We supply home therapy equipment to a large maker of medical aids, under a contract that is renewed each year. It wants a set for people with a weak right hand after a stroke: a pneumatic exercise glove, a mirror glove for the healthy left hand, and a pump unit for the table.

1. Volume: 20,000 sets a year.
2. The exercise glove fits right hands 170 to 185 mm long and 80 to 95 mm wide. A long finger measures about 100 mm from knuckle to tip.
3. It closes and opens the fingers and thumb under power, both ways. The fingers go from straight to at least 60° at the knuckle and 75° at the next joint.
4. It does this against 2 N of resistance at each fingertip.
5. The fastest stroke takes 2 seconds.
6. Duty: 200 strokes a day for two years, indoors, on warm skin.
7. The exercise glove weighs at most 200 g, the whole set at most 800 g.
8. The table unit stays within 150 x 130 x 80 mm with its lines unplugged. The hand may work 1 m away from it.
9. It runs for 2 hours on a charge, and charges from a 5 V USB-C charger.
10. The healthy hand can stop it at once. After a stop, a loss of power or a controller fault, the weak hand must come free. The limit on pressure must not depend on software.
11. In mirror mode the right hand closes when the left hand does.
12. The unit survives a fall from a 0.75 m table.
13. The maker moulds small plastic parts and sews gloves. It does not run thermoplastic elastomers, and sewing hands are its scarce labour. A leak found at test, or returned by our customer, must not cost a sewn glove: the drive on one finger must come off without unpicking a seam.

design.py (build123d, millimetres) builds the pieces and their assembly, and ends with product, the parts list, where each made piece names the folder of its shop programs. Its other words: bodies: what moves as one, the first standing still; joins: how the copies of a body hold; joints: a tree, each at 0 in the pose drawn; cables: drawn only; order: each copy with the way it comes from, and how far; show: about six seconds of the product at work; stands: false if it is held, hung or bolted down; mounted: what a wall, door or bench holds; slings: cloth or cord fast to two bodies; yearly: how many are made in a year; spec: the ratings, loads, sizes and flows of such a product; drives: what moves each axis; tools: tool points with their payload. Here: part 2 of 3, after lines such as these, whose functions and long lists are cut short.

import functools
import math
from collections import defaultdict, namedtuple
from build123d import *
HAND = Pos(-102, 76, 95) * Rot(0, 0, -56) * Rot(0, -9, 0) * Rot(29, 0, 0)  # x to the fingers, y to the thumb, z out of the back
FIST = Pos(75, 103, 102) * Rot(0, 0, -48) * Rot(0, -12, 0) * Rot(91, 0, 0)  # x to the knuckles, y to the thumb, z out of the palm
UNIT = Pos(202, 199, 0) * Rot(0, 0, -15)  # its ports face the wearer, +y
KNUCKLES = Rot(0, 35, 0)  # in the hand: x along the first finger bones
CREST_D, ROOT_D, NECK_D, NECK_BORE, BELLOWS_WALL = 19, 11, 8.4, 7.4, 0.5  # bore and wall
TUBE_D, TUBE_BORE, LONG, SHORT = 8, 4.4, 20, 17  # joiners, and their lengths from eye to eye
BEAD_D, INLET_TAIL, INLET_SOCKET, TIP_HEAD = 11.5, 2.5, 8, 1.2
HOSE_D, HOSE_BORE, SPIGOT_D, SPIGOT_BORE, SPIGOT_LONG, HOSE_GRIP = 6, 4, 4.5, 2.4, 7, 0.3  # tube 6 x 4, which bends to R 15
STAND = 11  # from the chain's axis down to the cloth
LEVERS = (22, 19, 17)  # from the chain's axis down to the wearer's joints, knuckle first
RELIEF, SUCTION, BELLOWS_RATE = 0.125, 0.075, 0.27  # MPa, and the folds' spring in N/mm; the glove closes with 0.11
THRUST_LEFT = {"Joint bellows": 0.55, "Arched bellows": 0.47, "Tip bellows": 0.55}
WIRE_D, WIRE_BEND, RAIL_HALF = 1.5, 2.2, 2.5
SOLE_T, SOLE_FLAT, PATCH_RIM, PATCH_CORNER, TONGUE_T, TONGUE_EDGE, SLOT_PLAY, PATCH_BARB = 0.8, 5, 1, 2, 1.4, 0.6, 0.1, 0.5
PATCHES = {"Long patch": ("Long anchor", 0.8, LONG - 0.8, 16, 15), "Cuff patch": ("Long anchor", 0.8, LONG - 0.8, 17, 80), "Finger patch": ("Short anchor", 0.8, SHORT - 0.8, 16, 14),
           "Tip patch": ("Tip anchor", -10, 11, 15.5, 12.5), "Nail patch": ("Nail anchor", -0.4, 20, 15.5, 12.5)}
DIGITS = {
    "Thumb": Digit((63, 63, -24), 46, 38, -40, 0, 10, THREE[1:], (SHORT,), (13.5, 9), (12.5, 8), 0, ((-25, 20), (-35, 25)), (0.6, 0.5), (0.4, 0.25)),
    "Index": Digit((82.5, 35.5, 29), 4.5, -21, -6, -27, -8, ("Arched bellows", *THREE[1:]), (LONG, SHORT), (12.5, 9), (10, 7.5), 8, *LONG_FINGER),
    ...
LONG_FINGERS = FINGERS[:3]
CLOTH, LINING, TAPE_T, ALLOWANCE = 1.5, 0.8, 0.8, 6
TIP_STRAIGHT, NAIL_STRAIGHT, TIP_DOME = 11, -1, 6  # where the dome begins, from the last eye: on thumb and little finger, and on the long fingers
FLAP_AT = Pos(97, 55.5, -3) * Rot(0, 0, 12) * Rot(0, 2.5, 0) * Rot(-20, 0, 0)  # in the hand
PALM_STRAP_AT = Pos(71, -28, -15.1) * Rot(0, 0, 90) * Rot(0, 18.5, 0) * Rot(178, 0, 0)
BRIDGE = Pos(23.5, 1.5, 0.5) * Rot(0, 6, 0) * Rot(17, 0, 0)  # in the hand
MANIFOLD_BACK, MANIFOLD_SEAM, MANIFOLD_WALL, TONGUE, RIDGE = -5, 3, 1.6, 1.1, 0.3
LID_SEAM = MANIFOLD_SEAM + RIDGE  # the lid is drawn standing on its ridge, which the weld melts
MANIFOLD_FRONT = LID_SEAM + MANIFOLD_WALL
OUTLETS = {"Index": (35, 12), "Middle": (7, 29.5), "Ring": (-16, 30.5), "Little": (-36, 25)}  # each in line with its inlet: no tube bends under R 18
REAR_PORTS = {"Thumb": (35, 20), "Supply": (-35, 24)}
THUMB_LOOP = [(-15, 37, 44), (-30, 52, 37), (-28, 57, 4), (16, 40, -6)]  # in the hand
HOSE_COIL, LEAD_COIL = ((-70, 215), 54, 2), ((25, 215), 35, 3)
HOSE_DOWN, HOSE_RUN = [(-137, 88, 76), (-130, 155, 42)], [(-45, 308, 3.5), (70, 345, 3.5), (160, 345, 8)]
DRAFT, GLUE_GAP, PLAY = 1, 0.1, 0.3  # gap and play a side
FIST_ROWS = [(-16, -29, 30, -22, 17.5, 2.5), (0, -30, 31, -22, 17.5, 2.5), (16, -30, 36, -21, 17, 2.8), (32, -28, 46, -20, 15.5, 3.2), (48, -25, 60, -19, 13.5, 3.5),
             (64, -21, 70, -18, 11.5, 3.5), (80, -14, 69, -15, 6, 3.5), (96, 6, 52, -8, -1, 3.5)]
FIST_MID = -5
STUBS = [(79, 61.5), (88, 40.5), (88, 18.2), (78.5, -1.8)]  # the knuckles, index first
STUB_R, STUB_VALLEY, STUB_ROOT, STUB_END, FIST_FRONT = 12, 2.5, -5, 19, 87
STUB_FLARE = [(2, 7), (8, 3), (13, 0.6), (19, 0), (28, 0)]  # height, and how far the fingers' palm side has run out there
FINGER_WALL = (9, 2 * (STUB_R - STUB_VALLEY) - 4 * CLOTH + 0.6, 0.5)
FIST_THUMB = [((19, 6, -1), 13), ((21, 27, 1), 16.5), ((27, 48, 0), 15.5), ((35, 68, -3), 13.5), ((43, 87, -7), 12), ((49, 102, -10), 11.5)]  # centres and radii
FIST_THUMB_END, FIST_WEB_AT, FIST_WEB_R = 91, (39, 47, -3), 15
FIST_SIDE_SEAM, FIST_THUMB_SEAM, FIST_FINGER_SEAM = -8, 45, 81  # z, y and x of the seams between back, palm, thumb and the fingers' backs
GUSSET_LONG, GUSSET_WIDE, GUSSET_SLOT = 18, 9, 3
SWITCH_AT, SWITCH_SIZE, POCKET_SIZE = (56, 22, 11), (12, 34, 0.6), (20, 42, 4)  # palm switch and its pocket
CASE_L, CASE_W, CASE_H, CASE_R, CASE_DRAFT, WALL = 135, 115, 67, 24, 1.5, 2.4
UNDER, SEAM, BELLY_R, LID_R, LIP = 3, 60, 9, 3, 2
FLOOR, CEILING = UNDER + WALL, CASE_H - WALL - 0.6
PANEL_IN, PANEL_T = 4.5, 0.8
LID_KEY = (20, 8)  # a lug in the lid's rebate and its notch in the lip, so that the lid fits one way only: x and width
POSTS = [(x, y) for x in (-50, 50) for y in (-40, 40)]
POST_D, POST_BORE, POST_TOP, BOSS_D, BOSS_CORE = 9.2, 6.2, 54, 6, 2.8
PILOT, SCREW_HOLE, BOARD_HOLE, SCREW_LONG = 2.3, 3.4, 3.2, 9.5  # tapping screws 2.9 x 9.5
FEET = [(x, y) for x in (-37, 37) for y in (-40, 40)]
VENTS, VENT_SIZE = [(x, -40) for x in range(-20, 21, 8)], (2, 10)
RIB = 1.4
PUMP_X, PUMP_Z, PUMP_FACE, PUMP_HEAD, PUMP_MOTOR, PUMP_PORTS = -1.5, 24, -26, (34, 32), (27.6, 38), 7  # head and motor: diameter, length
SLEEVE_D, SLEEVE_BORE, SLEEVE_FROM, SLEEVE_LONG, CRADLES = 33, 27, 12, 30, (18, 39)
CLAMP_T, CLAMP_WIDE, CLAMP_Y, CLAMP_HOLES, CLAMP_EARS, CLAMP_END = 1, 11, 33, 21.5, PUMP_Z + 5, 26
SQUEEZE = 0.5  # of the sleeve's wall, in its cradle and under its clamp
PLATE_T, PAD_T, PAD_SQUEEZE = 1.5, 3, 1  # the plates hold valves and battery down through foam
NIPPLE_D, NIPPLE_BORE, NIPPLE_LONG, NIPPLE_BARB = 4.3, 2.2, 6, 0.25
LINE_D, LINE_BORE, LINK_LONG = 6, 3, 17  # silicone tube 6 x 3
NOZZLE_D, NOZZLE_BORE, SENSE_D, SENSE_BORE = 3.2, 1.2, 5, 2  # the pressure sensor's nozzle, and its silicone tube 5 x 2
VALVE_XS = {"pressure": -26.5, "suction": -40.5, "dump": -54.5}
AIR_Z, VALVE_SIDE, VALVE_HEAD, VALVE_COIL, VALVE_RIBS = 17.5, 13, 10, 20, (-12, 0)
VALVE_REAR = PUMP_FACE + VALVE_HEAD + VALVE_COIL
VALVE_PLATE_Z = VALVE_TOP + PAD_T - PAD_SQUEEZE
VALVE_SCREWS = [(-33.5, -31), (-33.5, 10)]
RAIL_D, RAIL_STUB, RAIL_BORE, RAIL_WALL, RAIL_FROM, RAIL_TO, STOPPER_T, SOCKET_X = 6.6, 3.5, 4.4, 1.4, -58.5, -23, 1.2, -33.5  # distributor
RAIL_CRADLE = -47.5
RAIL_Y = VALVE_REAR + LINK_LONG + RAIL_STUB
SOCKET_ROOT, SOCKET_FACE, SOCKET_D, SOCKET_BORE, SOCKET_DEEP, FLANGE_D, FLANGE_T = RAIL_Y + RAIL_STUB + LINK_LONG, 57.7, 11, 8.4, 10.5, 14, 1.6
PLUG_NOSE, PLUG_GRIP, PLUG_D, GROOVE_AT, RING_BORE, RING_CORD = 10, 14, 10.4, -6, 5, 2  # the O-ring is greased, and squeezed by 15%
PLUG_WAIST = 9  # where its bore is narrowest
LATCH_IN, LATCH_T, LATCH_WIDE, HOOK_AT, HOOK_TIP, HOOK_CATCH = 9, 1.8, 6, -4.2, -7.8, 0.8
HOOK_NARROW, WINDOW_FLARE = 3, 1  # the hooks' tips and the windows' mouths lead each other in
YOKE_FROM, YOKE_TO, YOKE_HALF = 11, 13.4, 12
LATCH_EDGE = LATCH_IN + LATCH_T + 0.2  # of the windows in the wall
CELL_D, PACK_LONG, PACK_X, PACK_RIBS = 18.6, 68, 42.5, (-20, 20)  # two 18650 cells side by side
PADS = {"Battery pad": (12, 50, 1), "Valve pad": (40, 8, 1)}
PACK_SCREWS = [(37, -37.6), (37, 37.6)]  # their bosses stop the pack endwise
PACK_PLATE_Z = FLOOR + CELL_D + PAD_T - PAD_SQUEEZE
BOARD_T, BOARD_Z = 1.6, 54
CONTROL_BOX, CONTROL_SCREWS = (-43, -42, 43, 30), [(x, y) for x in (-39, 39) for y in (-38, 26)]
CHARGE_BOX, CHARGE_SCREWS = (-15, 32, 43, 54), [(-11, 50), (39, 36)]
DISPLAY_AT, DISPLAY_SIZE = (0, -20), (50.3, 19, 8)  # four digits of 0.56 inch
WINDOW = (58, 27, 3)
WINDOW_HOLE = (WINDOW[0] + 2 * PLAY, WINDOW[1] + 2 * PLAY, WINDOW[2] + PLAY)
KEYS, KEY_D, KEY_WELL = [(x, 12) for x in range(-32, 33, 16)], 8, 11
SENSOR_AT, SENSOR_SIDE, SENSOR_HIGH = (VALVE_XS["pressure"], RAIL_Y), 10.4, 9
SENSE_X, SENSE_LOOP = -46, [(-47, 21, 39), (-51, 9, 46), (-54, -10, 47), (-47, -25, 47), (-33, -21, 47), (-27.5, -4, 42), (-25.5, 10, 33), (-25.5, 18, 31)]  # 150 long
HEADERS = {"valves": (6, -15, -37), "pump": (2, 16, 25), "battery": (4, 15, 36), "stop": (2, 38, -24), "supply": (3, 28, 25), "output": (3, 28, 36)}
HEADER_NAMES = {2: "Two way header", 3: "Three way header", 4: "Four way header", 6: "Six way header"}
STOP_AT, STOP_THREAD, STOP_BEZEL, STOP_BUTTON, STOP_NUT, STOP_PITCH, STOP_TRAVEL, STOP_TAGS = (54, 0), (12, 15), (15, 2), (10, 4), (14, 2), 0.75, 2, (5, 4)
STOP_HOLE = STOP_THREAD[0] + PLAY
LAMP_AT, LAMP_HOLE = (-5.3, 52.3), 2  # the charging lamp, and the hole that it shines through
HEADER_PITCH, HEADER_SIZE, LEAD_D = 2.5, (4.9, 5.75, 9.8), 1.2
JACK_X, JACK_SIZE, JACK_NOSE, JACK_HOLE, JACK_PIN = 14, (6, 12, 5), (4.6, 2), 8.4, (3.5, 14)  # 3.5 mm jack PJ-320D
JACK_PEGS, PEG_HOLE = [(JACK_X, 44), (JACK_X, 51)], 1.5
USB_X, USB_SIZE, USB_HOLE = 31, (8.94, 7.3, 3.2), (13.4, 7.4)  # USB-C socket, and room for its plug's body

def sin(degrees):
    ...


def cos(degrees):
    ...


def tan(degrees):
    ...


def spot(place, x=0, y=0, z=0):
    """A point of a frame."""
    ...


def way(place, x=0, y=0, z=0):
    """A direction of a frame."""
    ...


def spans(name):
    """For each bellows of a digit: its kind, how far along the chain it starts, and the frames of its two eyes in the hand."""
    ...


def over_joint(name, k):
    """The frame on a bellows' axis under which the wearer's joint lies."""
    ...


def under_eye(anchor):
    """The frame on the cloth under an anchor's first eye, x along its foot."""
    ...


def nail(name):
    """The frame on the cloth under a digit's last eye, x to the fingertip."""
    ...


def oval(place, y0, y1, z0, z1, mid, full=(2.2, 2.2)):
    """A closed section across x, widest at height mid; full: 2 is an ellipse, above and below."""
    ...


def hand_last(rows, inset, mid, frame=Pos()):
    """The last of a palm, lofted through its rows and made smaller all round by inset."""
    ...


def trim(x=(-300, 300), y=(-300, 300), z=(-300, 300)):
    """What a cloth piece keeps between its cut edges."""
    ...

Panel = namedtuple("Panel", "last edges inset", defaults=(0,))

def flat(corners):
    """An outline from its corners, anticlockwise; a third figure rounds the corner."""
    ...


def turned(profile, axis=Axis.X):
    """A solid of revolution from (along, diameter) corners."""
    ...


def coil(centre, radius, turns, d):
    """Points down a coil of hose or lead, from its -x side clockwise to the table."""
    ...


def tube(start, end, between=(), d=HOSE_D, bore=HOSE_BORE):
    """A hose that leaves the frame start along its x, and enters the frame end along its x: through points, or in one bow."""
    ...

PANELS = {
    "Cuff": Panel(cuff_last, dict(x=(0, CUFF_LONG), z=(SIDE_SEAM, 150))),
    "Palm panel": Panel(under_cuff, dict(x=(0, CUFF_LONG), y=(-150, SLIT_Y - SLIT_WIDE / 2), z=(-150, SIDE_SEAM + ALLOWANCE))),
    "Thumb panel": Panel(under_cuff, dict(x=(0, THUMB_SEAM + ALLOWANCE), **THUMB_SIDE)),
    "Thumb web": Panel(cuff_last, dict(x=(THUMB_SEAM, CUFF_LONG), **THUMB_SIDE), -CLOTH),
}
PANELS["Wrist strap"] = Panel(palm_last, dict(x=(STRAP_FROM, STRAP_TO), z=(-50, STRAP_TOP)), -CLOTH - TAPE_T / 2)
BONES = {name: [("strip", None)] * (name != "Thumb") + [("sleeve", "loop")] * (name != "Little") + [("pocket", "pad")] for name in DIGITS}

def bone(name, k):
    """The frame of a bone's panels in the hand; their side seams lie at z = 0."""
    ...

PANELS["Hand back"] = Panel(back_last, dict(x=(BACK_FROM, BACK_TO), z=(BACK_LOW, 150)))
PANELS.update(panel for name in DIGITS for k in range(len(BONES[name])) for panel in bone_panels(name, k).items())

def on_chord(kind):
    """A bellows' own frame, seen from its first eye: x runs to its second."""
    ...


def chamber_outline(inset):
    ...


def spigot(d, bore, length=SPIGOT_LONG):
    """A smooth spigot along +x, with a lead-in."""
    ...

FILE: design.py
def make_manifold_lid():
    seam = Plane.YZ.offset(LID_SEAM)
    with BuildPart() as lid:
        extrude(seam * chamber_outline(0), MANIFOLD_WALL, dir=(1, 0, 0))
        extrude(seam * chamber_outline(MANIFOLD_WALL + GLUE_GAP), TONGUE, dir=(-1, 0, 0))  # the tongue locates it for the weld
        extrude(seam * (chamber_outline(0.45) - chamber_outline(1.15)), RIDGE, dir=(-1, 0, 0), taper=35)  # energy director
        for y, z in OUTLETS.values():
            add(Pos(MANIFOLD_FRONT, y, z) * spigot(SPIGOT_D, SPIGOT_BORE))
        with BuildSketch(seam):
            with Locations(*OUTLETS.values()):
                Circle(SPIGOT_BORE / 2)
        extrude(amount=MANIFOLD_WALL, both=True, mode=Mode.SUBTRACT)
    return lid.part


def port(name):
    """The root of a manifold spigot in the hand, x outward."""
    if name in OUTLETS:
        return BRIDGE * Pos(MANIFOLD_FRONT, *OUTLETS[name])
    return BRIDGE * Pos(MANIFOLD_BACK, *REAR_PORTS[name]) * Rot(0, 0, 180)


def inlet_place(name):
    return spans(name)[0][2] * Pos(-LONG, 0, 0) * Rot(DIGITS[name].seat, 0, 0)


def make_branch_tube(name):
    own = port(name).inverse()
    loop = [spot(own, *p) for p in THUMB_LOOP] if name == "Thumb" else []
    with BuildPart() as branch:
        add(tube(Pos(), own * inlet_place(name) * Pos(INLET_SOCKET - INLET_TAIL - 0.2, 0, 0), loop))
    return branch.part


# ================================================================ mirror glove
def finger_row(z, crest, valley, flare):
    """A section through the four bent fingers: so far from their middle line at the fingers and between them; flare leads it into the palm."""
    centres = [Vector(*c, z) for c in STUBS]
    outs = [(a - b).normalized().cross(Vector(0, 0, 1)) for a, b in zip(centres, centres[1:])]
    line = [(centres[0], outs[0], crest)]
    for a, b, out, after in zip(centres, centres[1:], outs, outs[1:] + outs[-1:]):
        line += [((a + b) / 2, out, valley), (b, (out + after).normalized(), crest)]
    points = []
    for side, (end, out, _) in ((1, line[-1]), (-1, line[0])):
        points += [c + n * side * (r + flare * (side < 0)) for c, n, r in line[::side]]
        points += [end + (out * side).rotate(Axis.Z, -turn) * (crest + flare * max(-side * cos(turn), 0) ** 2) for turn in (45, 90, 135)]
    return Wire([Edge.make_spline(points[-3:] + points[:-3], periodic=True, parameters=list(range(len(points) + 1)))])


@functools.cache
def fist_last(inset, finger_tuck=0, thumb_tuck=0):
    """A left fist: palm, thumb, and the first bones of the four fingers. The tucks draw it in where a panel goes under the fingers' backs, and under the thumb."""
    radius, rings = STUB_R - inset - finger_tuck, []
    for k, (centre, r) in enumerate(FIST_THUMB):
        heading = Vector(FIST_THUMB[min(k + 1, len(FIST_THUMB) - 1)][0]) - Vector(FIST_THUMB[max(k - 1, 0)][0])
        across, r = Plane(centre, x_dir=heading, z_dir=heading.cross(Vector(1, 0, 0))), r - inset - thumb_tuck * (centre[1] >= FIST_THUMB_SEAM)
        rings.append(oval(Location(across), -r, r, -r, r, 0, (2, 2)))
    knuckles = [finger_row(STUB_ROOT - radius * sin(turn), radius * cos(turn), (radius - STUB_VALLEY) * cos(turn), STUB_FLARE[0][1]) for turn in (60, 40, 20, 0)]
    fingers = [finger_row(z, radius, radius - STUB_VALLEY, flare * (1 - (inset - 2 * thumb_tuck) / 16) - thumb_tuck) for z, flare in STUB_FLARE]
    rows = [(*row[:4], row[4] - thumb_tuck, row[5]) for row in FIST_ROWS]
    palm = hand_last(rows, inset, FIST_MID) & trim(x=(-10 - inset, FIST_FRONT - inset))
    return palm + Solid.make_loft(rings) + Pos(FIST_WEB_AT) * Rot(0, 90, 0) * Solid.make_sphere(FIST_WEB_R - inset - thumb_tuck) + Solid.make_loft(knuckles + fingers)


FIST_FRONT_Z = (FIST_SIDE_SEAM, STUB_END)
PANELS.update({
    "Mirror glove": Panel(fist_last, dict(x=(0, 150), y=(-60, FIST_THUMB_END), z=(-60, FIST_SIDE_SEAM + ALLOWANCE)), CLOTH),  # its back
    "Mirror palm": Panel(lambda inset: fist_last(inset, CLOTH, CLOTH), dict(x=(0, FIST_FINGER_SEAM + ALLOWANCE), y=(-60, FIST_THUMB_SEAM + ALLOWANCE), z=FIST_FRONT_Z)),
    "Mirror thumb": Panel(lambda inset: fist_last(inset, CLOTH), dict(x=(0, FIST_FINGER_SEAM + ALLOWANCE), y=(FIST_THUMB_SEAM, FIST_THUMB_END), z=FIST_FRONT_Z)),
    "Mirror fingers": Panel(fist_last, dict(x=(FIST_FINGER_SEAM, 150), z=FIST_FRONT_Z)),
})


def gusset_corners():
    outer, inner = GUSSET_WIDE / 2, GUSSET_SLOT / 2
    side = [(GUSSET_LONG, outer, outer - 0.1), (0, outer), (0, inner), (GUSSET_LONG - outer + inner, inner, inner - 0.1)]
    return side + [(x, -y, *radius) for x, y, *radius in side[::-1]]


def make_gusset():
    """The bound edge between two fingers."""
    with BuildPart() as gusset:
        extrude(flat(gusset_corners()), CLOTH)
    return gusset.part


def gusset_place(a, b):
    """It lies in the valley between two neighbouring fingers and touches both."""
    a, b = Vector(a), Vector(b)
    out = (a - b).normalized().cross(Vector(0, 0, 1))
    lift = STUB_R - STUB_VALLEY + 0.5
    return Location(Plane((a + b) / 2 + out * lift + Vector(0, 0, STUB_END), x_dir=(0, 0, -1), z_dir=out))


def make_finger_wall():
    with BuildPart() as wall:
        with BuildSketch():
            RectangleRounded(*FINGER_WALL)
        extrude(amount=CLOTH)
    return wall.part


def make_palm_switch():
    with BuildPart() as switch:
        with BuildSketch():
            RectangleRounded(*SWITCH_SIZE[:2], 3)
        extrude(amount=SWITCH_SIZE[2])
    return switch.part


def make_switch_pocket():
    with BuildPart() as pocket:
        with BuildSketch():
            RectangleRounded(*POCKET_SIZE)
        extrude(amount=LINING)
    return pocket.part


# ================================================================ pump unit: case
def case_plan(inset):
    with BuildSketch(Plane.XY.offset(SEAM)) as plan:
        RectangleRounded(CASE_L - 2 * inset, CASE_W - 2 * inset, CASE_R - inset)
    return plan.sketch


def case_half(inset, end, radius):
    """From the seam to the height end, drafted and rounded there."""
    with BuildPart() as half:
        extrude(case_plan(inset), abs(end - SEAM), dir=(0, 0, end - SEAM), taper=CASE_DRAFT)
        fillet(half.faces().sort_by(Axis.Z)[-1 if end > SEAM else 0].edges(), radius)
    return half.part


def peg(x, y, root, tip, d, draft=0.6):
    """A boss or a cored hole, d across at its tip and drafted toward its root."""
    wide = d / 2 + abs(tip - root) * tan(draft)
    return Solid.make_cone(wide, d / 2, abs(tip - root), Plane((x, y, root), z_dir=(0, 0, tip - root)))


def rib(x0, x1, y, top):
    with BuildPart() as web:
        with BuildSketch(Plane.XY.offset(FLOOR - 1)):
            with Locations(((x0 + x1) / 2, y)):
                Rectangle(x1 - x0, RIB)
        extrude(amount=top - FLOOR + 1, taper=0.6)
    return web.part


def pack_outline():
    with BuildSketch(Plane.XZ) as outline:
        SlotOverall(2 * CELL_D, CELL_D)
    return outline.sketch


def port_holes():
    """Through the wall on the wearer's side: air socket with its spot face and latch windows, charging lamp, mirror jack, charging socket."""
    wall, outside = Plane.XZ.offset(-CASE_W / 2 - 30), CASE_W / 2 - (SEAM - AIR_Z) * tan(CASE_DRAFT)
    window, high = LATCH_T + HOOK_CATCH + 2 * PLAY, LATCH_WIDE / 2 + 2 * PLAY
    flare = [(CASE_W / 2 - 2 * WALL, high), (outside - WINDOW_FLARE, high), (outside, high + WINDOW_FLARE), (CASE_W / 2 + 30, high + WINDOW_FLARE)]
    with BuildPart() as holes:
        with BuildSketch(wall):
            with Locations((SOCKET_X, AIR_Z)):
                Circle(SOCKET_D / 2 + GLUE_GAP)
            with Locations((LAMP_AT[0], BOARD_Z - LAMP_HOLE / 2)):
                Circle(LAMP_HOLE / 2)
            with Locations((JACK_X, BOARD_Z - JACK_SIZE[2] / 2)):
                Circle(JACK_HOLE / 2)
            with Locations((USB_X, BOARD_Z - USB_SIZE[2] / 2)):
                RectangleRounded(*USB_HOLE, 3)
        extrude(amount=30 + 2 * WALL)
        with BuildSketch(*[Plane.YZ.offset(SOCKET_X + side * (LATCH_EDGE - window / 2)) for side in (-1, 1)]):
            Polygon(*[(y, AIR_Z - z) for y, z in flare], *[(y, AIR_Z + z) for y, z in flare[::-1]], align=None)
        extrude(amount=window / 2, both=True)
        with BuildSketch(wall):
            with Locations((SOCKET_X, AIR_Z)):
                Circle(FLANGE_D / 2 + PLAY)
        extrude(amount=CASE_W / 2 + 30 - SOCKET_FACE + FLANGE_T)
    return holes.part


def lid_key(play):
    x, wide = LID_KEY
    return trim((x - wide / 2 - play, x + wide / 2 + play), (-CASE_W, WALL - CASE_W / 2 + play), (SEAM, CASE_H))


CLAMP_SCREWS = [(PUMP_X + side * CLAMP_HOLES, CLAMP_Y) for side in (-1, 1)]
FLOOR_BOSSES = [(*p, CLAMP_EARS) for p in CLAMP_SCREWS] + [(*p, VALVE_PLATE_Z) for p in VALVE_SCREWS] + [(*p, PACK_PLATE_Z) for p in PACK_SCREWS]
BOSS_WEB = 1.5  # between a floor boss's pilot hole and the core that hollows it from below


def make_bottom_shell():
    with BuildPart() as shell:
        add(case_half(0, UNDER, BELLY_R))
        extrude(case_plan((WALL + PLAY) / 2), LIP)
        add(case_half(WALL, FLOOR, BELLY_R - WALL), mode=Mode.SUBTRACT)
        extrude(case_plan(WALL), LIP, mode=Mode.SUBTRACT)
        add(lid_key(PLAY), mode=Mode.SUBTRACT)
        add(port_holes(), mode=Mode.SUBTRACT)
        # Cradles for the pump's sleeve and the battery, and a bed for the valves
        sleeve_room = Solid.make_cylinder(SLEEVE_D / 2 - SQUEEZE, 100, Plane((PUMP_X, -50, PUMP_Z), z_dir=(0, 1, 0)))
        add([rib(PUMP_X - 15, PUMP_X + 15, y, PUMP_Z - 9) - sleeve_room for y in CRADLES])
        pack_room = Pos(PACK_X, 50, FLOOR + CELL_D / 2) * Solid.extrude(pack_outline().face(), (0, -100, 0))
        add([rib(PACK_X - CELL_D - 1, PACK_X + CELL_D, y, FLOOR + 5) - pack_room for y in PACK_RIBS])
        bed, left, right = AIR_Z - VALVE_SIDE / 2, VALVE_XS["dump"] - VALVE_SIDE / 2 - PLAY, VALVE_XS["pressure"] + VALVE_SIDE / 2 + PLAY
        mid_wall = case_half(WALL / 2, UNDER + WALL / 2, BELLY_R - WALL / 2)
        add([(rib(-CASE_L / 2, right + RIB, y, bed + 3) & mid_wall) - trim(x=(left, right), z=(bed, CASE_H)) for y in VALVE_RIBS])
        rail_room = Solid.make_cylinder(RAIL_D / 2 + GLUE_GAP, 100, Plane((-100, RAIL_Y, AIR_Z), z_dir=(1, 0, 0)))
        add([rib(RAIL_CRADLE, RAIL_TO - 2, RAIL_Y, AIR_Z - RAIL_D / 2 - 2 * GLUE_GAP), Pos(RAIL_CRADLE, RAIL_Y, 0) * Rot(0, 0, 90) * rib(-5, 5, 0, AIR_Z - 1) - rail_room])
        # Screw bosses, of which the battery's are braced against a fall, and four hollow posts for the case screws
        add([Pos(x, y, 0) * Rot(0, 0, math.copysign(90, y)) * rib(0, 10, 0, PACK_PLATE_Z - 6) for x, y in PACK_SCREWS])
        add([peg(x, y, FLOOR - 1, top, BOSS_D - 0.4) for x, y, top in FLOOR_BOSSES])
        add([peg(x, y, top, top - SCREW_LONG, PILOT - 0.15) for x, y, top in FLOOR_BOSSES], mode=Mode.SUBTRACT)
        add([peg(x, y, UNDER - 1, top - SCREW_LONG - BOSS_WEB, BOSS_CORE) for x, y, top in FLOOR_BOSSES], mode=Mode.SUBTRACT)
        add([peg(x, y, FLOOR - 1, POST_TOP, POST_D) for x, y in POSTS])
        add([peg(x, y, UNDER - 1, POST_TOP - WALL, POST_BORE) for x, y in POSTS], mode=Mode.SUBTRACT)
        with BuildSketch(Plane.XY.offset(POST_TOP)):
            with Locations(*POSTS):
                Circle(SCREW_HOLE / 2)
        extrude(amount=-WALL, mode=Mode.SUBTRACT)
        with BuildSketch(Plane.XY.offset(UNDER)):
            with Locations(*VENTS):
                SlotOverall(*VENT_SIZE[::-1], rotation=90)
        extrude(amount=WALL, mode=Mode.SUBTRACT)
    return shell.part


LID_BOSSES = [(*p, POST_TOP) for p in POSTS] + [(*p, BOARD_Z + BOARD_T) for p in CONTROL_SCREWS + CHARGE_SCREWS]


def make_top_shell():
    with BuildPart() as shell:
        add(case_half(0, CASE_H, LID_R))
        add(case_half(WALL, CEILING, 1), mode=Mode.SUBTRACT)
        add(extrude(case_plan((WALL - PLAY) / 2), LIP + PLAY, mode=Mode.PRIVATE) - lid_key(0), mode=Mode.SUBTRACT)
        extrude(Pos(0, 0, CASE_H - SEAM) * case_plan(PANEL_IN - PLAY), -PANEL_T, mode=Mode.SUBTRACT)
        add([peg(x, y, CEILING + 1, tip, BOSS_D - 0.4) for x, y, tip in LID_BOSSES])
        add([peg(x, y, tip, CEILING + 0.4, PILOT - 0.15) for x, y, tip in LID_BOSSES], mode=Mode.SUBTRACT)
        with BuildSketch(Plane.XY.offset(CEILING)):  # the display shines through this window
            with Locations(DISPLAY_AT):
                RectangleRounded(DISPLAY_SIZE[0] + 2, DISPLAY_SIZE[1] + 2, 1)
            with Locations(STOP_AT):
                Circle(STOP_HOLE / 2)
        extrude(amount=WALL + 1, mode=Mode.SUBTRACT)
    return shell.part


def make_key_panel():
    with BuildPart() as panel:
        extrude(Pos(0, 0, -SEAM) * case_plan(PANEL_IN), PANEL_T)
        with BuildSketch():
            with Locations(DISPLAY_AT):
                RectangleRounded(*WINDOW_HOLE)
            with Locations(*KEYS):  # a well for the finger at each key
                Circle(KEY_WELL / 2)
            with Locations(STOP_AT):
                Circle(STOP_HOLE / 2)
        extrude(amount=PANEL_T, mode=Mode.SUBTRACT)
    return panel.part


def make_window():
    with BuildPart() as window:
        with BuildSketch():
            RectangleRounded(*WINDOW)
        extrude(amount=PANEL_T)
    return window.part


# ================================================================ pump unit: clamps and rubber
CLAMP_SLOPE, CLAMP_BEND = 50, 1.5
CLAMP_RISE = PUMP_Z + SLEEVE_D / 2 - SQUEEZE - CLAMP_EARS
CLAMP_CROWN = (SLEEVE_D / 2 - SQUEEZE) * tan(CLAMP_SLOPE / 2)
CLAMP_KNEE = CLAMP_CROWN + CLAMP_RISE / tan(CLAMP_SLOPE)


def make_pump_clamp():
    """A hat that bears on the sleeve at its top and both flanks."""
    shift = CLAMP_T * tan(CLAMP_SLOPE / 2)
    under = [(CLAMP_CROWN, CLAMP_RISE), (CLAMP_KNEE, 0), (CLAMP_END, 0)]
    over = [(CLAMP_END, CLAMP_T), (CLAMP_KNEE + shift, CLAMP_T), (CLAMP_CROWN + shift, CLAMP_RISE + CLAMP_T)]
    with BuildPart() as clamp:
        with BuildSketch(Plane.XZ) as profile:
            Polygon(*under, *over, *[(-x, z) for x, z in (under + over)[::-1]], align=None)
            for corners, radius in (((under[0], over[1]), CLAMP_BEND), ((under[1], over[2]), CLAMP_BEND + CLAMP_T)):
                fillet([v for v in profile.vertices() if any(math.dist((abs(v.X), v.Y), c) < 0.01 for c in corners)], radius)
        extrude(amount=CLAMP_WIDE / 2, both=True)
        with Locations((-CLAMP_HOLES, 0), (CLAMP_HOLES, 0)):
            Hole(SCREW_HOLE / 2)
    return clamp.part


def valve_plate_corners():
    """A bar over the three coils, with an ear to each screw."""
    (x, front), (_, rear) = VALVE_SCREWS
    left, right, y0, y1, ear = VALVE_XS["dump"] - 6, VALVE_XS["pressure"] + 6, VALVE_REAR - VALVE_COIL + 1, VALVE_REAR - 2, 4.5
    return [(left, y0), (x - ear, y0), (x - ear, front - ear), (x + ear, front - ear), (x + ear, y0), (right, y0),
            (right, y1), (x + ear, y1), (x + ear, rear + ear), (x - ear, rear + ear), (x - ear, y1), (left, y1)]


def pack_plate_corners():
    (x, front), (_, rear) = PACK_SCREWS
    return [(x - 6, front - 4.5), (x + 6, front - 4.5), (x + 6, rear + 4.5), (x - 6, rear + 4.5)]


PLATE_CORNER = 2


def make_plate(corners, screws):
    with BuildPart() as plate:
        with BuildSketch() as outline:
            Polygon(*corners, align=None)
            fillet(outline.vertices(), PLATE_CORNER)
            with Locations(*screws):
                Circle(SCREW_HOLE / 2, mode=Mode.SUBTRACT)
        extrude(amount=PLATE_T)
    return plate.part


def make_pad(kind):
    with BuildPart() as pad:
        with BuildSketch():
            RectangleRounded(*PADS[kind])
        extrude(amount=PAD_T)
    return pad.part


def make_ring(d, bore, length):
    """A length of tube along x."""
    with BuildPart() as ring:
        with BuildSketch(Plane.YZ):
            Circle(d / 2)
            Circle(bore / 2, mode=Mode.SUBTRACT)
        extrude(amount=length)
    return ring.part


# ================================================================ pump unit: air
TO_WEARER, FROM_WEARER, UPWARD = Rot(0, 0, 90), Rot(0, 0, -90), Rot(0, -90, 0)  # turn a piece's x that way


def barb(d, root, length):
    """The outside of a barbed nipple, from its root to its tip."""
    tip = root + length
    return [(root, d), (tip - 3, d), (tip - 3, d + 2 * NIPPLE_BARB), (tip - 2.6, d + 2 * NIPPLE_BARB), (tip, d - 0.4)]


def nipple(place, d=NIPPLE_D, bore=NIPPLE_BORE):
    return place * turned([(0, bore), *barb(d, 0, NIPPLE_LONG), (NIPPLE_LONG, bore + 0.1)])


def stretched(hose, mouths, d=LINE_D, bore=LINE_BORE, over=NIPPLE_D):
    """A silicone tube whose ends are swollen by their nipples; x of each mouth points into the tube."""
    wide = over - 0.2
    swollen = math.sqrt(d**2 + wide**2 - bore**2)
    swell = turned([(0, bore + 0.2), (0, swollen), (NIPPLE_LONG - 1, swollen), (NIPPLE_LONG + 0.4, d - 0.2), (NIPPLE_LONG + 0.4, bore + 0.2)])
    room = turned([(-1, 0), (-1, wide), (NIPPLE_LONG - 0.5, wide), (NIPPLE_LONG + 0.4, bore - 0.2), (NIPPLE_LONG + 0.4, 0)])
    with BuildPart() as line:
        add([hose, *[mouth * swell for mouth in mouths]])
        add([mouth * room for mouth in mouths], mode=Mode.SUBTRACT)
    return line.part


def make_link_tube():
    return stretched(make_ring(LINE_D, LINE_BORE, LINK_LONG), [Pos(), Pos(LINK_LONG, 0, 0) * Rot(0, 0, 180)])


def make_pump():
    """Along y from the face of its head, which carries outlet and inlet; two solder tags on the motor."""
    (head_d, head), (motor_d, motor) = PUMP_HEAD, PUMP_MOTOR
    cover = [(0, 0), (0, head_d - 2), (1, head_d), (9.7, head_d), (10, head_d - 0.8), (10.3, head_d), (head - 3, head_d), (head, motor_d)]
    can = [(head + motor - 1, motor_d), (head + motor, motor_d - 2), (head + motor, 10), (head + motor + 2.5, 10), (head + motor + 2.5, 0)]
    with BuildPart() as pump:
        add(TO_WEARER * turned(cover + can))
        add([nipple(Pos(side * PUMP_PORTS, 0, 0) * FROM_WEARER) for side in (-1, 1)])
        with Locations(*[(side * 10, head + motor + 2, 0) for side in (-1, 1)]):
            Box(0.5, 4, 2.8)
    return pump.part


def make_valve():
    """Along y from its common port; the rear port is open without current, the one underneath with it."""
    with BuildPart() as valve:
        Box(VALVE_SIDE, VALVE_HEAD + VALVE_COIL, VALVE_SIDE, align=(Align.CENTER, Align.MIN, Align.CENTER))
        fillet(valve.edges().filter_by(Axis.Y), 1)
        with BuildSketch(Plane.XZ.offset(-VALVE_HEAD - 1.5)):  # the coil shows in its frame
            Rectangle(VALVE_SIDE + 1, VALVE_SIDE - 2.6)
            Circle(VALVE_SIDE / 2 - 0.7, mode=Mode.SUBTRACT)
        extrude(amount=3 - VALVE_COIL, mode=Mode.SUBTRACT)
        add([nipple(FROM_WEARER), nipple(Pos(0, VALVE_HEAD + VALVE_COIL, 0) * TO_WEARER)])
        add(Pos(0, VALVE_HEAD / 2, -VALVE_SIDE / 2) * Rot(0, 90, 0) * spigot(NIPPLE_D, NIPPLE_BORE, 3))
    return valve.part


# The distributor's six nipples, from its axis: three to the valves, one to the socket, one to the sensor and one to the relief valve
RAIL_PORTS = [*[Pos(x, 0, 0) * FROM_WEARER for x in VALVE_XS.values()], Pos(SOCKET_X, 0, 0) * TO_WEARER, Pos(SENSE_X, 0, 0) * UPWARD, Pos(VALVE_XS["dump"], 0, 0) * UPWARD]
RAIL_NIPPLES = [(port, *((NOZZLE_D, NOZZLE_BORE) if k == 4 else (NIPPLE_D, NIPPLE_BORE))) for k, port in enumerate(RAIL_PORTS)]


def rail_bore():
    """The distributor's main bore, cored from its +x end."""
    return turned([(RAIL_FROM + RAIL_WALL, 0), (RAIL_FROM + RAIL_WALL, RAIL_BORE - 0.7), (RAIL_TO, RAIL_BORE), (RAIL_TO, 0)])


def make_distributor():
    with BuildPart() as rail:
        with BuildSketch(Plane.YZ.offset(RAIL_FROM)):
            Circle(RAIL_D / 2)
        extrude(amount=RAIL_TO - RAIL_FROM)
        add([p * Solid.make_cylinder(d / 2 + NIPPLE_BARB + 0.1, RAIL_STUB, Plane.YZ) for p, d, _ in RAIL_NIPPLES])
        add([nipple(p * Pos(RAIL_STUB, 0, 0), d, bore) for p, d, bore in RAIL_NIPPLES])
        add([rail_bore(), *[p * Solid.make_cylinder(bore / 2, RAIL_STUB, Plane.YZ) for p, _, bore in RAIL_NIPPLES]], mode=Mode.SUBTRACT)
    return rail.part


def make_stopper():
    """Glued into the open end of the distributor."""
    with BuildPart() as stopper:
        add(turned([(-1.6, 0), (-1.6, RAIL_BORE - 0.6), (-1.3, RAIL_BORE - 2 * GLUE_GAP - 0.05), (0, RAIL_BORE - 2 * GLUE_GAP), (0, RAIL_D), (STOPPER_T, RAIL_D), (STOPPER_T, 0)]))
    return stopper.part


def make_relief_valve():
    with BuildPart() as relief:
        add(turned([(0, 0), (0, 8), (8, 8), (8, 9), (11.5, 9), (12, 8), (12, 2), (10, 2), (10, 0)]))
        add(nipple(Rot(0, 0, 180)))
    return relief.part


def make_pump_tube(valve, side):
    """From a pump port round to the common port of its valve."""
    span, drop = PUMP_X + side * PUMP_PORTS - VALVE_XS[valve], AIR_Z - PUMP_Z
    radius = min(span / 2, 17)
    bow = NIPPLE_LONG + 0.5 + radius
    with BuildPart() as hose:
        with BuildLine() as path:
            FilletPolyline((0, 0, 0), (bow, 0, 0), (bow, -span, drop), (0, -span, drop), radius=radius)
        with BuildSketch(Plane.YZ):
            Circle(LINE_D / 2)
            Circle(LINE_BORE / 2, mode=Mode.SUBTRACT)
        sweep(path=path.line)
    return stretched(hose.part, [Pos(), Pos(0, -span, drop)])


def make_sensor_tube():
    own = (Pos(SENSE_X, RAIL_Y, AIR_Z + RAIL_STUB) * UPWARD).inverse()
    end = own * Pos(*SENSOR_AT, BOARD_Z - SENSOR_HIGH) * UPWARD
    hose = tube(Pos(), end, [spot(own, *p) for p in SENSE_LOOP], SENSE_D, SENSE_BORE)
    return stretched(hose, [Pos(), end * Rot(0, 0, 180)], SENSE_D, SENSE_BORE, NOZZLE_D)


def make_air_socket():
    """Along x from its nipple's root to its face."""
    face = SOCKET_FACE - SOCKET_ROOT
    floor = face - SOCKET_DEEP
    body = [(0, NIPPLE_BORE), (0, NIPPLE_D), (0.1, SOCKET_D - 1), (0.6, SOCKET_D - 0.2), (face - FLANGE_T, SOCKET_D)]
    outside = [*body, (face - FLANGE_T + 0.04, FLANGE_D), (face - 0.5, FLANGE_D), (face - 0.06, FLANGE_D - 1), (face, PLUG_D)]
    with BuildPart() as socket:
        add(turned([*outside, (face, SOCKET_BORE + 1.4), (face - 1.2, SOCKET_BORE + 0.1), (floor, SOCKET_BORE - 0.1), (floor, NIPPLE_BORE + 0.05)]))
        add(nipple(Rot(0, 0, 180)))
    return socket.part

def make_hose_plug():
    """Along x from the shoulder that meets the socket's face: the nose with its O-ring groove, two latches that a squeeze frees, and the hose's barb."""
    nose, half = SOCKET_BORE - 0.3, RING_CORD * 0.7
    front = [(-PLUG_NOSE, SPIGOT_BORE + 0.4), (-PLUG_NOSE, nose - 1), (0.8 - PLUG_NOSE, nose), (GROOVE_AT - half, nose), (GROOVE_AT - half, RING_BORE), (GROOVE_AT + half, RING_BORE), (GROOVE_AT + half, nose), (0, nose)]
    rear = [(0, PLUG_D), (2, PLUG_D), (2.4, nose), (PLUG_GRIP, nose), *barb(SPIGOT_D - 0.1, PLUG_GRIP, SPIGOT_LONG)]
    out, hook = LATCH_IN + LATCH_T, LATCH_EDGE + HOOK_CATCH
    latch = [(YOKE_TO, 1.6), (YOKE_TO, YOKE_HALF, 0.5), (YOKE_FROM, YOKE_HALF, 0.5), (YOKE_FROM, out, 0.5), (HOOK_AT, out), (HOOK_AT, hook), (HOOK_AT - 0.6, hook),
             (HOOK_TIP, LATCH_IN + 1.1), (HOOK_TIP, LATCH_IN), (YOKE_FROM, LATCH_IN, 1), (YOKE_FROM, 1.6)]
    lead_in = [(HOOK_TIP, HOOK_NARROW / 2), (HOOK_AT - 0.8, LATCH_WIDE / 2), (HOOK_TIP, LATCH_WIDE / 2)]
    with BuildPart() as plug:
        add(turned([*front, *rear, (PLUG_GRIP + SPIGOT_LONG, SPIGOT_BORE + 0.15), (PLUG_WAIST, SPIGOT_BORE - 0.1)]))
        for side in (1, -1):
            extrude(flat([(x, side * y, *radius) for x, y, *radius in latch[::side]]), LATCH_WIDE / 2, both=True, taper=DRAFT)
        with BuildSketch(*[Plane.XZ.offset(side * (LATCH_IN + hook) / 2) for side in (1, -1)]):
            for side in (1, -1):
                Polygon(*[(x, side * z) for x, z in lead_in[::side]], align=None)
        extrude(amount=LATCH_T, both=True, mode=Mode.SUBTRACT)
    return plug.part


def make_o_ring():
    with BuildPart() as ring:
        Torus((RING_BORE + RING_CORD) / 2, RING_CORD / 2)
    return ring.part


PLUG_AT = UNIT * Pos(SOCKET_X, SOCKET_FACE + PLAY, AIR_Z) * TO_WEARER  # the air holds it out against its hooks


def make_supply_hose():
    own = (HAND * port("Supply")).inverse()
    with BuildPart() as hose:
        add(tube(Pos(), own * PLUG_AT * Pos(PLUG_GRIP, 0, 0) * Rot(0, 0, 180), [spot(own, *p) for p in (*HOSE_DOWN, *coil(*HOSE_COIL, HOSE_D), *HOSE_RUN)]))
    return hose.part


# ================================================================ pump unit: electrics and standard parts
def make_board(box, screws, flip=1, pegs=()):
    """flip -1: drawn parts up, and fitted parts down by a half turn about y."""
    x0, y0, x1, y1 = box
    with BuildPart() as board:
        with BuildSketch():
            with Locations((flip * (x0 + x1) / 2, (y0 + y1) / 2)):
                RectangleRounded(x1 - x0, y1 - y0, 2)
            with Locations(*[(flip * x, y) for x, y in screws]):
                Circle(BOARD_HOLE / 2, mode=Mode.SUBTRACT)
            for x, y in pegs:
                with Locations((flip * x, y)):
                    Circle(PEG_HOLE / 2, mode=Mode.SUBTRACT)
        extrude(amount=BOARD_T)
    return board.part


def make_battery():
    with BuildPart() as pack:
        extrude(pack_outline(), PACK_LONG / 2, both=True)
    return pack.part


def make_display():
    with BuildPart() as display:
        Box(*DISPLAY_SIZE, align=(Align.CENTER, Align.CENTER, Align.MIN))
        with BuildSketch(Plane.XY.offset(DISPLAY_SIZE[2])):  # seven segments to a digit
            with GridLocations(12.7, 0, 4, 1):
                with GridLocations(0, 6.4, 1, 3):
                    Rectangle(4.6, 1.2)
                with GridLocations(6.4, 6.4, 2, 2):
                    Rectangle(1.2, 4.8)
        extrude(amount=-0.2, mode=Mode.SUBTRACT)
    return display.part


def make_key_post():
    """Conductive foam from a touch pad up to the lid, drawn as the lid squeezes it: by 30%."""
    with BuildPart() as post:
        Cylinder(KEY_D / 2, CEILING - BOARD_Z - BOARD_T + PLAY, align=(Align.CENTER, Align.CENTER, Align.MIN))
    return post.part


def make_pressure_sensor():
    with BuildPart() as sensor:
        Box(SENSOR_SIDE, SENSOR_SIDE, SENSOR_HIGH, align=(Align.CENTER, Align.CENTER, Align.MAX))
        add(Pos(0, 0, -SENSOR_HIGH) * Rot(0, 90, 0) * spigot(NOZZLE_D, NOZZLE_BORE, NIPPLE_LONG))
    return sensor.part


def make_header(ways):
    """A keyed header with its plug in it, hanging from z = 0."""
    margin, deep, high = HEADER_SIZE
    with BuildPart() as header:
        Box((ways - 1) * HEADER_PITCH + margin, deep, high - 2.8, align=(Align.CENTER, Align.CENTER, Align.MAX))
        Box((ways - 1) * HEADER_PITCH + margin - 1.6, deep - 1.6, high, align=(Align.CENTER, Align.CENTER, Align.MAX))
    return header.part


def make_stop_switch():
    """Hangs from its bezel at z = 0, with two solder tags below."""
    (thread, deep), (bezel, proud), (tags, long) = STOP_THREAD, STOP_BEZEL, STOP_TAGS
    well = STOP_BUTTON[0] + 2 * GLUE_GAP
    with BuildPart() as switch:
        add(turned([(-deep, 0), (-deep, thread - 1), (0.5 - deep, thread), (0, thread), (0, bezel), (proud / 2, bezel), (proud, bezel - proud), (proud, well), (-STOP_TRAVEL - 2, well), (-STOP_TRAVEL - 2, 0)], Axis.Z))
        with Locations(*[(0, side * tags / 2, -deep) for side in (-1, 1)]):
            Box(2, 0.5, long, align=(Align.CENTER, Align.CENTER, Align.MAX))
    return switch.part


def make_stop_button():
    d, proud = STOP_BUTTON
    with BuildPart() as button:
        add(turned([(-2, 0), (-2, d), (proud - 0.5, d), (proud, d - 1), (proud, 0)], Axis.Z))
    return button.part


def make_stop_nut():
    with BuildPart() as nut:
        with BuildSketch():
            RegularPolygon(STOP_NUT[0] / 2, 6, major_radius=False, rotation=30)
            Circle(STOP_THREAD[0] / 2, mode=Mode.SUBTRACT)
        extrude(amount=STOP_NUT[1])
    return nut.part


def make_jack():
    with BuildPart() as jack:
        with Locations((0, -JACK_NOSE[1], 0)):
            Box(*JACK_SIZE, align=(Align.CENTER, Align.MAX, Align.CENTER))
        with Locations(Plane.XZ):
            Cylinder(JACK_NOSE[0] / 2, JACK_NOSE[1], align=(Align.CENTER, Align.CENTER, Align.MIN))
            Cylinder(JACK_PIN[0] / 2, JACK_PIN[1], align=(Align.CENTER, Align.CENTER, Align.MIN), mode=Mode.SUBTRACT)
    return jack.part


JACK_PLUG_LONG = 26


def make_jack_plug():
    d, length = JACK_PIN
    with BuildPart() as plug:
        add(turned([(-length, 0), (-length, 2), (1 - length, d), (0, d), (0, 6.6), (16, 6.6), (JACK_PLUG_LONG, 3.6), (JACK_PLUG_LONG, 0)]))
    return plug.part


def make_usb_socket():
    wide, deep, high = USB_SIZE
    with BuildPart() as socket:
        with BuildSketch(Plane.XZ):
            RectangleRounded(wide, high, 1.2)
        extrude(amount=deep)
        with BuildSketch(Plane.XZ):
            RectangleRounded(8.34, 2.56, 1)
            Rectangle(6.69, 0.7, mode=Mode.SUBTRACT)
        extrude(amount=6.2, mode=Mode.SUBTRACT)
    return socket.part


def make_screw():
    with BuildPart() as screw:
        add(turned([(-SCREW_LONG, 0), (-SCREW_LONG, 0.6), (-7.2, 2.9), (0, 2.9), (0, 5.5), (1.4, 5.5), (2.4, 3.6), (2.4, 0)], Axis.Z))
        with Locations((0, 0, 2.4)):
            Box(2.8, 0.7, 2.6, mode=Mode.SUBTRACT)
            Box(0.7, 2.8, 2.6, mode=Mode.SUBTRACT)
    return screw.part


def make_foot():
    with BuildPart() as foot:
        add(turned([(-UNDER, 0), (-UNDER, 8.4), (0, 10), (0, 0)], Axis.Z))
    return foot.part


# ================================================================ places, joins and order of assembly
PLACES, BODIES, JOINS, ORDER, JOINTS, DRIVES, SLINGS, TOOLS = defaultdict(list), {"hand": []}, [], [], [], [], [], []


def fit(piece, place, comes=None, travel=30, joins=(), body="hand", steps=ORDER):
    """Sets a copy in its place, and lists its joins, its body, and the way it comes (a direction, or a word for what is formed in place)."""
    PLACES[piece].append(place)
    copy = f"{piece}-{len(PLACES[piece])}"
    BODIES.setdefault(body, []).append(copy)
    JOINS.extend([copy, other, how] for other, how in joins)
    steps.append({"put": [copy], **({"in_place": comes} if isinstance(comes, str) else {"from": comes, "travel": travel} if comes else {})})
    return copy


UP, DOWN = Vector(0, 0, 1), Vector(0, 0, -1)

# The body "hand" is all that no finger moves: it takes the pump unit and the mirror glove too, which only hose and lead tie to the glove
JOINT_NAMES = {name: [f"{name} {part}".lower() for part in (("knuckle", "middle", "end") if len(d.bellows) == 3 else ("base", "outer"))] for name, d in DIGITS.items()}
LINKS_OF = {name: ["hand", *[f"{name} {k + 1}" for k in range(len(d.bellows))]] for name, d in DIGITS.items()}
# Along each chain: the frame of each anchor's first eye, and its patch
SEATS = {name: [(HAND * inlet_place(name), "Cuff patch" if name in LONG_FINGERS else "Long patch"),
                *[(HAND * span[3], "Long patch" if length == LONG else "Finger patch") for span, length in zip(spans(name), d.joiners)],
                (HAND * spans(name)[-1][3] * Rot(0, 0, 180 * (name in LONG_FINGERS)), "Nail patch" if name in LONG_FINGERS else "Tip patch")] for name, d in DIGITS.items()}
CLOTHS, PATCHES_ON = {}, defaultdict(list)


def sew_patch(name, k, cloth, steps):
    eye, kind = SEATS[name][k]
    place = eye * under_eye(PATCHES[kind][0])
    PATCHES_ON[name].append(fit(kind, place, way(place, z=1), 20, [(cloth, "sew")], LINKS_OF[name][k], steps))


def sew_strap(strap, tape, panels, place, comes, stitching=None):
    """A strap is sewn to its panels at one end; the hook tape under its other end holds on the cuff's pile wherever it is drawn to."""
    bench = []
    cloth = fit(strap, place, joins=[(panel, "sew") for panel in panels], steps=bench)
    fit(tape, place, -comes, 20, [(cloth, "sew")], steps=bench)
    if stitching:
        fit(stitching, place, "threaded", joins=[(cloth, "sew")], steps=bench)
    ORDER.extend([{"group": strap, "steps": bench}, {"put": [f"@{strap}"], "from": comes, "travel": 50}])


# The glove is sewn first, with no wire or air part on it; each patch is tacked to its panel while that lies open
bridge_at = HAND * BRIDGE
cuff = fit("Cuff", HAND)
hand_back = fit("Hand back", HAND * KNUCKLES, way(HAND, 1, 0, -0.15), 60, [(cuff, "sew")])
fit("Cuff stitching", HAND, "threaded", joins=[(hand_back, "sew")])
manifold_base = fit("Manifold base", bridge_at, way(bridge_at, z=1), 20, [(cuff, "sew")])
thumb_panel, palm_panel = (fit(panel, HAND, way(HAND, z=-1), 20, [(cuff, "sew")]) for panel in ("Thumb panel", "Palm panel"))
thumb_web = fit("Thumb web", HAND, way(HAND, 1, 0, -1), 30, [(cuff, "sew"), (thumb_panel, "sew")])
fit("Cuff binding", HAND, way(HAND, -1), 20, [(cloth, "sew") for cloth in (cuff, thumb_panel, palm_panel)])
for name in DIGITS:
    CLOTHS[name] = [thumb_web if name == "Thumb" else cuff]
    sew_patch(name, 0, CLOTHS[name][0], ORDER)
sew_strap("Wrist strap", "Wrist hook tape", [palm_panel], HAND * Pos(0, TAPE_T / 2, 0), way(HAND, z=-1))
sew_strap("Palm strap", "Palm hook tape", [thumb_web], HAND * PALM_STRAP_AT, way(HAND, z=-1))
for name in DIGITS:
    before = thumb_web if name == "Thumb" else hand_back
    for k, (back, palm) in enumerate(BONES[name]):
        piece, frame, body, bench = f"{name} {back}", HAND * bone(name, k), LINKS_OF[name][k + 1], []
        before = fit(piece, frame, joins=[(before, "sew")], body=body, steps=bench)
        sew_patch(name, k + 1, before, bench)
        if palm:
            fit(f"{name} {palm}", frame, way(frame, z=-1), 20, [(before, "sew")], body, bench)
        ORDER.extend([{"group": piece, "steps": bench}, {"put": [f"@{piece}"], "from": way(frame, 1), "travel": 25}])
        CLOTHS[name].append(before)
        SLINGS.append([before, LINKS_OF[name][k], body])

# Each chain is built on the bench: an anchor is slipped over each neck, and the neck is cemented onto its seat. It is tested for leaks at +125 and -75 kPa.
# Its feet are then pushed under the patches' tongues from the thumb's side, the inlet's first and the others as the folds let them follow; they push out again for the wash
PISTON = math.pi / 4 * ((CREST_D + ROOT_D) / 2 - BELLOWS_WALL) ** 2  # 165 mm2
INLETS, SLIDE_IN = {}, RAIL_HALF + WIRE_D + SOLE_FLAT
for name, d in reversed(DIGITS.items()):
    links, seats, bench = LINKS_OF[name], SEATS[name], []
    anchors = [fit("Long anchor", seats[0][0], steps=bench)]
    tubes = [fit("Inlet fitting", seats[0][0], way(seats[0][0], -1), LONG + 5, [(anchors[0], "press")], steps=bench)]
    for k, ((kind, _, start, end), length) in enumerate(zip(spans(name), (*d.joiners, 0))):
        beyond, onward = d.joints[k] <= 0.5, way(HAND * end, 1)  # most of the bellows lies beyond its joint
        bellows = fit(kind, HAND * start * on_chord(kind), way(HAND * start, 1), 10, [(tubes[k], "glue")], links[k + beyond], bench)
        anchors.append(fit(PATCHES[seats[k + 1][1]][0], seats[k + 1][0], onward, 20, body=links[k + 1], steps=bench))
        piece = {LONG: "Long joiner", SHORT: "Short joiner", 0: "Tip plug"}[length]
        tubes.append(fit(piece, HAND * end * Rot(0, 0, 0 if length else 180), onward, length + 8, [(bellows, "glue")], links[k + 1], bench))
        # The glove has no pins: the hinge stands in the cloth, while the true pivot is the wearer's joint, LEVERS under the chain
        axis, (opened, closed) = HAND * over_joint(name, k) * Pos(0, 0, -STAND), d.ranges[k]
        JOINTS.append({"name": JOINT_NAMES[name][k], "type": "hinge", "on": links[k], "moves": links[k + 1], "at": spot(axis), "axis": way(axis, y=1), "range": d.ranges[k], "flexes": bellows})
        # Rated is what suction gives about the true pivot at the straight digit, less the folds' spring: 0.18 N m at a knuckle. Closing gives 0.20 to 0.23 there as drawn, and 0.06 to 0.11 in a tight fist.
        # Peak is closing as drawn at the relief valve's pressure. The pump needs two seconds for a stroke. One air line works all 13 at once
        pull = SUCTION * PISTON - BELLOWS_RATE * math.radians(-opened) * LEVERS[k]
        rated, peak = (round(force * LEVERS[k] / 1000, 2) for force in (pull, THRUST_LEFT[kind] * RELIEF * PISTON))
        DRIVES.append({"joint": JOINT_NAMES[name][k], "by": [tubes[k], bellows] if beyond else [bellows, tubes[k + 1]], "rated": rated, "peak": peak, "speed": (closed - opened) // 2})
    JOINS.extend([anchor, patch, "snap"] for anchor, patch in zip(anchors, PATCHES_ON[name]))
    crown = HAND * over_joint(name, 1) if name in LONG_FINGERS else seats[1][0]
    ORDER.extend([{"group": f"{name} chain", "steps": bench}, {"put": [f"@{name} chain"], "path": [way(seats[0][0], y=1) * SLIDE_IN, way(crown, z=1) * 70]}])
    INLETS[name] = tubes[0]
    pad = spot(HAND * nail(name), NAIL_STRAIGHT if name in LONG_FINGERS else TIP_STRAIGHT, 0, -2 * d.deep[1])
    TOOLS.append({"on": PATCHES_ON[name][-1], "at": pad, "payload_kg": 0.2})

# Manifold and bridge are cemented into the base's socket; the branch tubes are pushed on and cemented
bench = []
manifold = fit("Manifold body", bridge_at, joins=[(manifold_base, "glue")], steps=bench)
manifold_lid = fit("Manifold lid", bridge_at, way(bridge_at, 1), 10, [(manifold, "weld")], steps=bench)
fit("Wrist bridge", bridge_at, way(bridge_at, z=1), 20, [(manifold, "glue")], steps=bench)
ORDER.extend([{"group": "bridge", "steps": bench}, {"put": ["@bridge"], "from": way(bridge_at, z=1), "travel": 50}])
for name in DIGITS:
    fit(f"{name} tube", HAND * port(name), "threaded", joins=[(manifold if name == "Thumb" else manifold_lid, "glue"), (INLETS[name], "glue")])
sew_strap("Thumb flap", "Flap hook tape", [cuff, hand_back], HAND * FLAP_AT, way(HAND * FLAP_AT, z=1), "Flap stitching")

# Pump unit: the bottom shell takes pump, valves, battery and air lines
unit = []


def screw(x, y, z, comes, steps):
    fit("Screw", UNIT * Pos(x, y, z) * Rot(0 if comes == UP else 180, 0, 0), comes, 60, steps=steps)


bottom = fit("Bottom shell", UNIT, steps=unit)
pump_at, bench = UNIT * Pos(PUMP_X, PUMP_FACE, PUMP_Z), []
pump = fit("Pump", pump_at, steps=bench)
fit("Pump sleeve", UNIT * Pos(PUMP_X, SLEEVE_FROM, PUMP_Z) * TO_WEARER, way(UNIT, y=1), 40, [(pump, "press")], steps=bench)
unit.extend([{"group": "pump", "steps": bench}, {"put": ["@pump"], "from": UP, "travel": 60}])
rail_at, bench = UNIT * Pos(0, RAIL_Y, AIR_Z), []
rail = fit("Distributor", rail_at, steps=bench)
fit("Stopper", rail_at * Pos(RAIL_TO, 0, 0), way(UNIT, 1), 10, [(rail, "glue")], steps=bench)
LINKS = [fit("Sensor tube" if k == 4 else "Link tube", rail_at * p * Pos(RAIL_STUB, 0, 0), way(rail_at * p, 1), 10, [(rail, "press")], steps=bench) for k, p in enumerate(RAIL_PORTS)]
VALVES = {job: fit("Valve", UNIT * Pos(x, PUMP_FACE, AIR_Z), way(UNIT, y=-1), 10, [(link, "press")], steps=bench) for (job, x), link in zip(VALVE_XS.items(), LINKS)}
fit("Relief valve", rail_at * RAIL_PORTS[5] * Pos(RAIL_STUB + LINK_LONG, 0, 0), UP, 10, [(LINKS[5], "press")], steps=bench)
unit.extend([{"group": "valves", "steps": bench}, {"put": ["@valves"], "from": UP, "travel": 60}])
fit("Battery", UNIT * Pos(PACK_X, 0, FLOOR + CELL_D / 2), UP, 60, steps=unit)
for held, x, y, z in (("Valve", VALVE_XS["suction"], VALVE_REAR - VALVE_COIL / 2, VALVE_PLATE_Z), ("Battery", PACK_SCREWS[0][0], 0, PACK_PLATE_Z)):
    bench = []
    plate = fit(f"{held} plate", UNIT * Pos(0, 0, z), steps=bench)
    fit(f"{held} pad", UNIT * Pos(x, y, z - PAD_T), DOWN, 10, [(plate, "glue")], steps=bench)
    unit.extend([{"group": f"{held} clamp", "steps": bench}, {"put": [f"@{held} clamp"], "from": UP, "travel": 40}])
fit("Pump clamp", UNIT * Pos(PUMP_X, CLAMP_Y, CLAMP_EARS), UP, 40, steps=unit)
for x, y, top in FLOOR_BOSSES:
    screw(x, y, top + (CLAMP_T if (x, y) in CLAMP_SCREWS else PLATE_T), UP, unit)
socket = fit("Air socket", UNIT * Pos(SOCKET_X, SOCKET_ROOT, AIR_Z) * TO_WEARER, way(UNIT, y=1), 25, [(bottom, "glue"), (LINKS[3], "press")], steps=unit)
for piece, job, side in (("Pressure tube", "pressure", -1), ("Suction tube", "suction", 1)):
    fit(piece, pump_at * Pos(side * PUMP_PORTS, 0, 0) * FROM_WEARER, "threaded", joins=[(pump, "press"), (VALVES[job], "press")], steps=unit)

# The top shell takes switch and boards. It is then stood on the bottom shell's rim at the wearer's side, 60 degrees open, which the leads and the sensor tube are long enough for,
# so that the three plugs and the tube are pushed on in plain sight before it is tipped shut
lid, control, charge = [], [], []
top_shell = fit("Top shell", UNIT, steps=lid)
fit("Key panel", UNIT * Pos(0, 0, CASE_H - PANEL_T), UP, 10, [(top_shell, "glue")], steps=lid)
fit("Window", UNIT * Pos(*DISPLAY_AT, CASE_H - PANEL_T), UP, 10, [(top_shell, "glue")], steps=lid)
stop_at = UNIT * Pos(*STOP_AT, CASE_H)
stop_switch, stop_button = fit("Stop switch", stop_at, steps=[]), fit("Stop button", stop_at, body="stop button", steps=[])
lid.append({"put": [stop_switch, stop_button], "from": UP, "travel": 30})
fit("Stop nut", UNIT * Pos(*STOP_AT, CEILING - STOP_NUT[1]), DOWN, 25, steps=lid)
STOP_JOINT = {"name": "stop", "type": "slide", "on": "hand", "moves": "stop button", "at": spot(stop_at), "axis": DOWN, "range": (0, STOP_TRAVEL), "holds_by": [stop_switch, stop_button]}
control_board = fit("Control board", UNIT * Pos(0, 0, BOARD_Z), steps=control)
charge_board = fit("Charging board", UNIT * Pos(0, 0, BOARD_Z + BOARD_T) * Rot(0, 180, 0), steps=charge)
fit("Display", UNIT * Pos(*DISPLAY_AT, BOARD_Z + BOARD_T), UP, 15, [(control_board, "solder")], steps=control)
for x, y in KEYS:
    fit("Key post", UNIT * Pos(x, y, BOARD_Z + BOARD_T), UP, 15, [(control_board, "glue")], steps=control)
fit("Pressure sensor", UNIT * Pos(*SENSOR_AT, BOARD_Z), DOWN, 15, [(control_board, "solder"), (LINKS[4], "press")], steps=control)
for ways, x, y in HEADERS.values():
    board, steps = (control_board, control) if y < CONTROL_BOX[3] else (charge_board, charge)
    fit(HEADER_NAMES[ways], UNIT * Pos(x, y, BOARD_Z), DOWN, 15, [(board, "solder")], steps=steps)
jack_at = UNIT * Pos(JACK_X, CHARGE_BOX[3] + 0.5, BOARD_Z - JACK_SIZE[2] / 2)
jack = fit("Mirror jack", jack_at, DOWN, 15, [(charge_board, "solder")], steps=charge)
fit("Charging socket", UNIT * Pos(USB_X, CHARGE_BOX[3] + 0.8, BOARD_Z - USB_SIZE[2] / 2), DOWN, 15, [(charge_board, "solder")], steps=charge)
for group, steps in (("control", control), ("charge", charge)):
    lid.extend([{"group": group, "steps": steps}, {"put": [f"@{group}"], "from": DOWN, "travel": 30}])
for x, y in CONTROL_SCREWS + CHARGE_SCREWS:
    screw(x, y, BOARD_Z, DOWN, lid)
unit.extend([{"group": "lid", "steps": lid}, {"put": ["@lid"], "from": UP, "travel": 40}])
for x, y in POSTS:
    screw(x, y, POST_TOP - WALL, DOWN, unit)
for x, y in FEET:
    fit("Foot", UNIT * Pos(x, y, UNDER), DOWN, 10, [(bottom, "glue")], steps=unit)
ORDER.extend([{"group": "unit", "steps": unit}, {"put": ["@unit"], "from": UP, "travel": 100}])

# The hose is plugged in; a squeeze of the plug's latches frees it, and the hand with it
bench = []
plug = fit("Hose plug", PLUG_AT, steps=bench)
fit("O ring", PLUG_AT * Pos(GROOVE_AT, 0, 0) * Rot(0, 90, 0), way(PLUG_AT, -1), 10, [(plug, "press")], steps=bench)
JOINS.append([plug, bottom, "snap"])
ORDER.extend([{"group": "plug", "steps": bench}, {"put": ["@plug"], "from": way(PLUG_AT, 1), "travel": 20}])
fit("Supply hose", HAND * port("Supply"), "threaded", joins=[(manifold, "glue"), (plug, "press")])

# Mirror glove
bench = []
mirror_glove = fit("Mirror glove", FIST, steps=bench)
mirror_palm = fit("Mirror palm", FIST, way(FIST, z=1), 20, [(mirror_glove, "sew")], steps=bench)
mirror_thumb = fit("Mirror thumb", FIST, way(FIST, z=1), 30, [(mirror_glove, "sew"), (mirror_palm, "sew")], steps=bench)
mirror_fingers = fit("Mirror fingers", FIST, way(FIST, 1), 30, [(panel, "sew") for panel in (mirror_glove, mirror_palm, mirror_thumb)], steps=bench)
for a, b in zip(STUBS, STUBS[1:]):
    between = Plane((Vector(a) + Vector(b)) / 2, x_dir=(0, 0, 1), z_dir=Vector(a) - Vector(b))
    fit("Finger wall", FIST * Location(between) * Pos(STUB_END - FINGER_WALL[0] / 2, CLOTH, -CLOTH / 2), way(FIST, z=1), 15, [(mirror_fingers, "sew"), (mirror_palm, "sew")], steps=bench)
    fit("Gusset", FIST * gusset_place(a, b), way(FIST * gusset_place(a, b), z=1), 10, [(mirror_fingers, "sew")], steps=bench)
switch_at = FIST * Pos(SWITCH_AT) * Rot(0, 7, 0)
fit("Palm switch", switch_at * Pos(0, 0, -0.35), way(switch_at, z=1), 30, [(mirror_palm, "glue")], steps=bench)
fit("Switch pocket", switch_at, way(switch_at, z=1), 30, [(mirror_palm, "sew")], steps=bench)  # its seam grips the lead
ORDER.extend([{"group": "mirror", "steps": bench}, {"put": ["@mirror"], "from": UP, "travel": 150}])
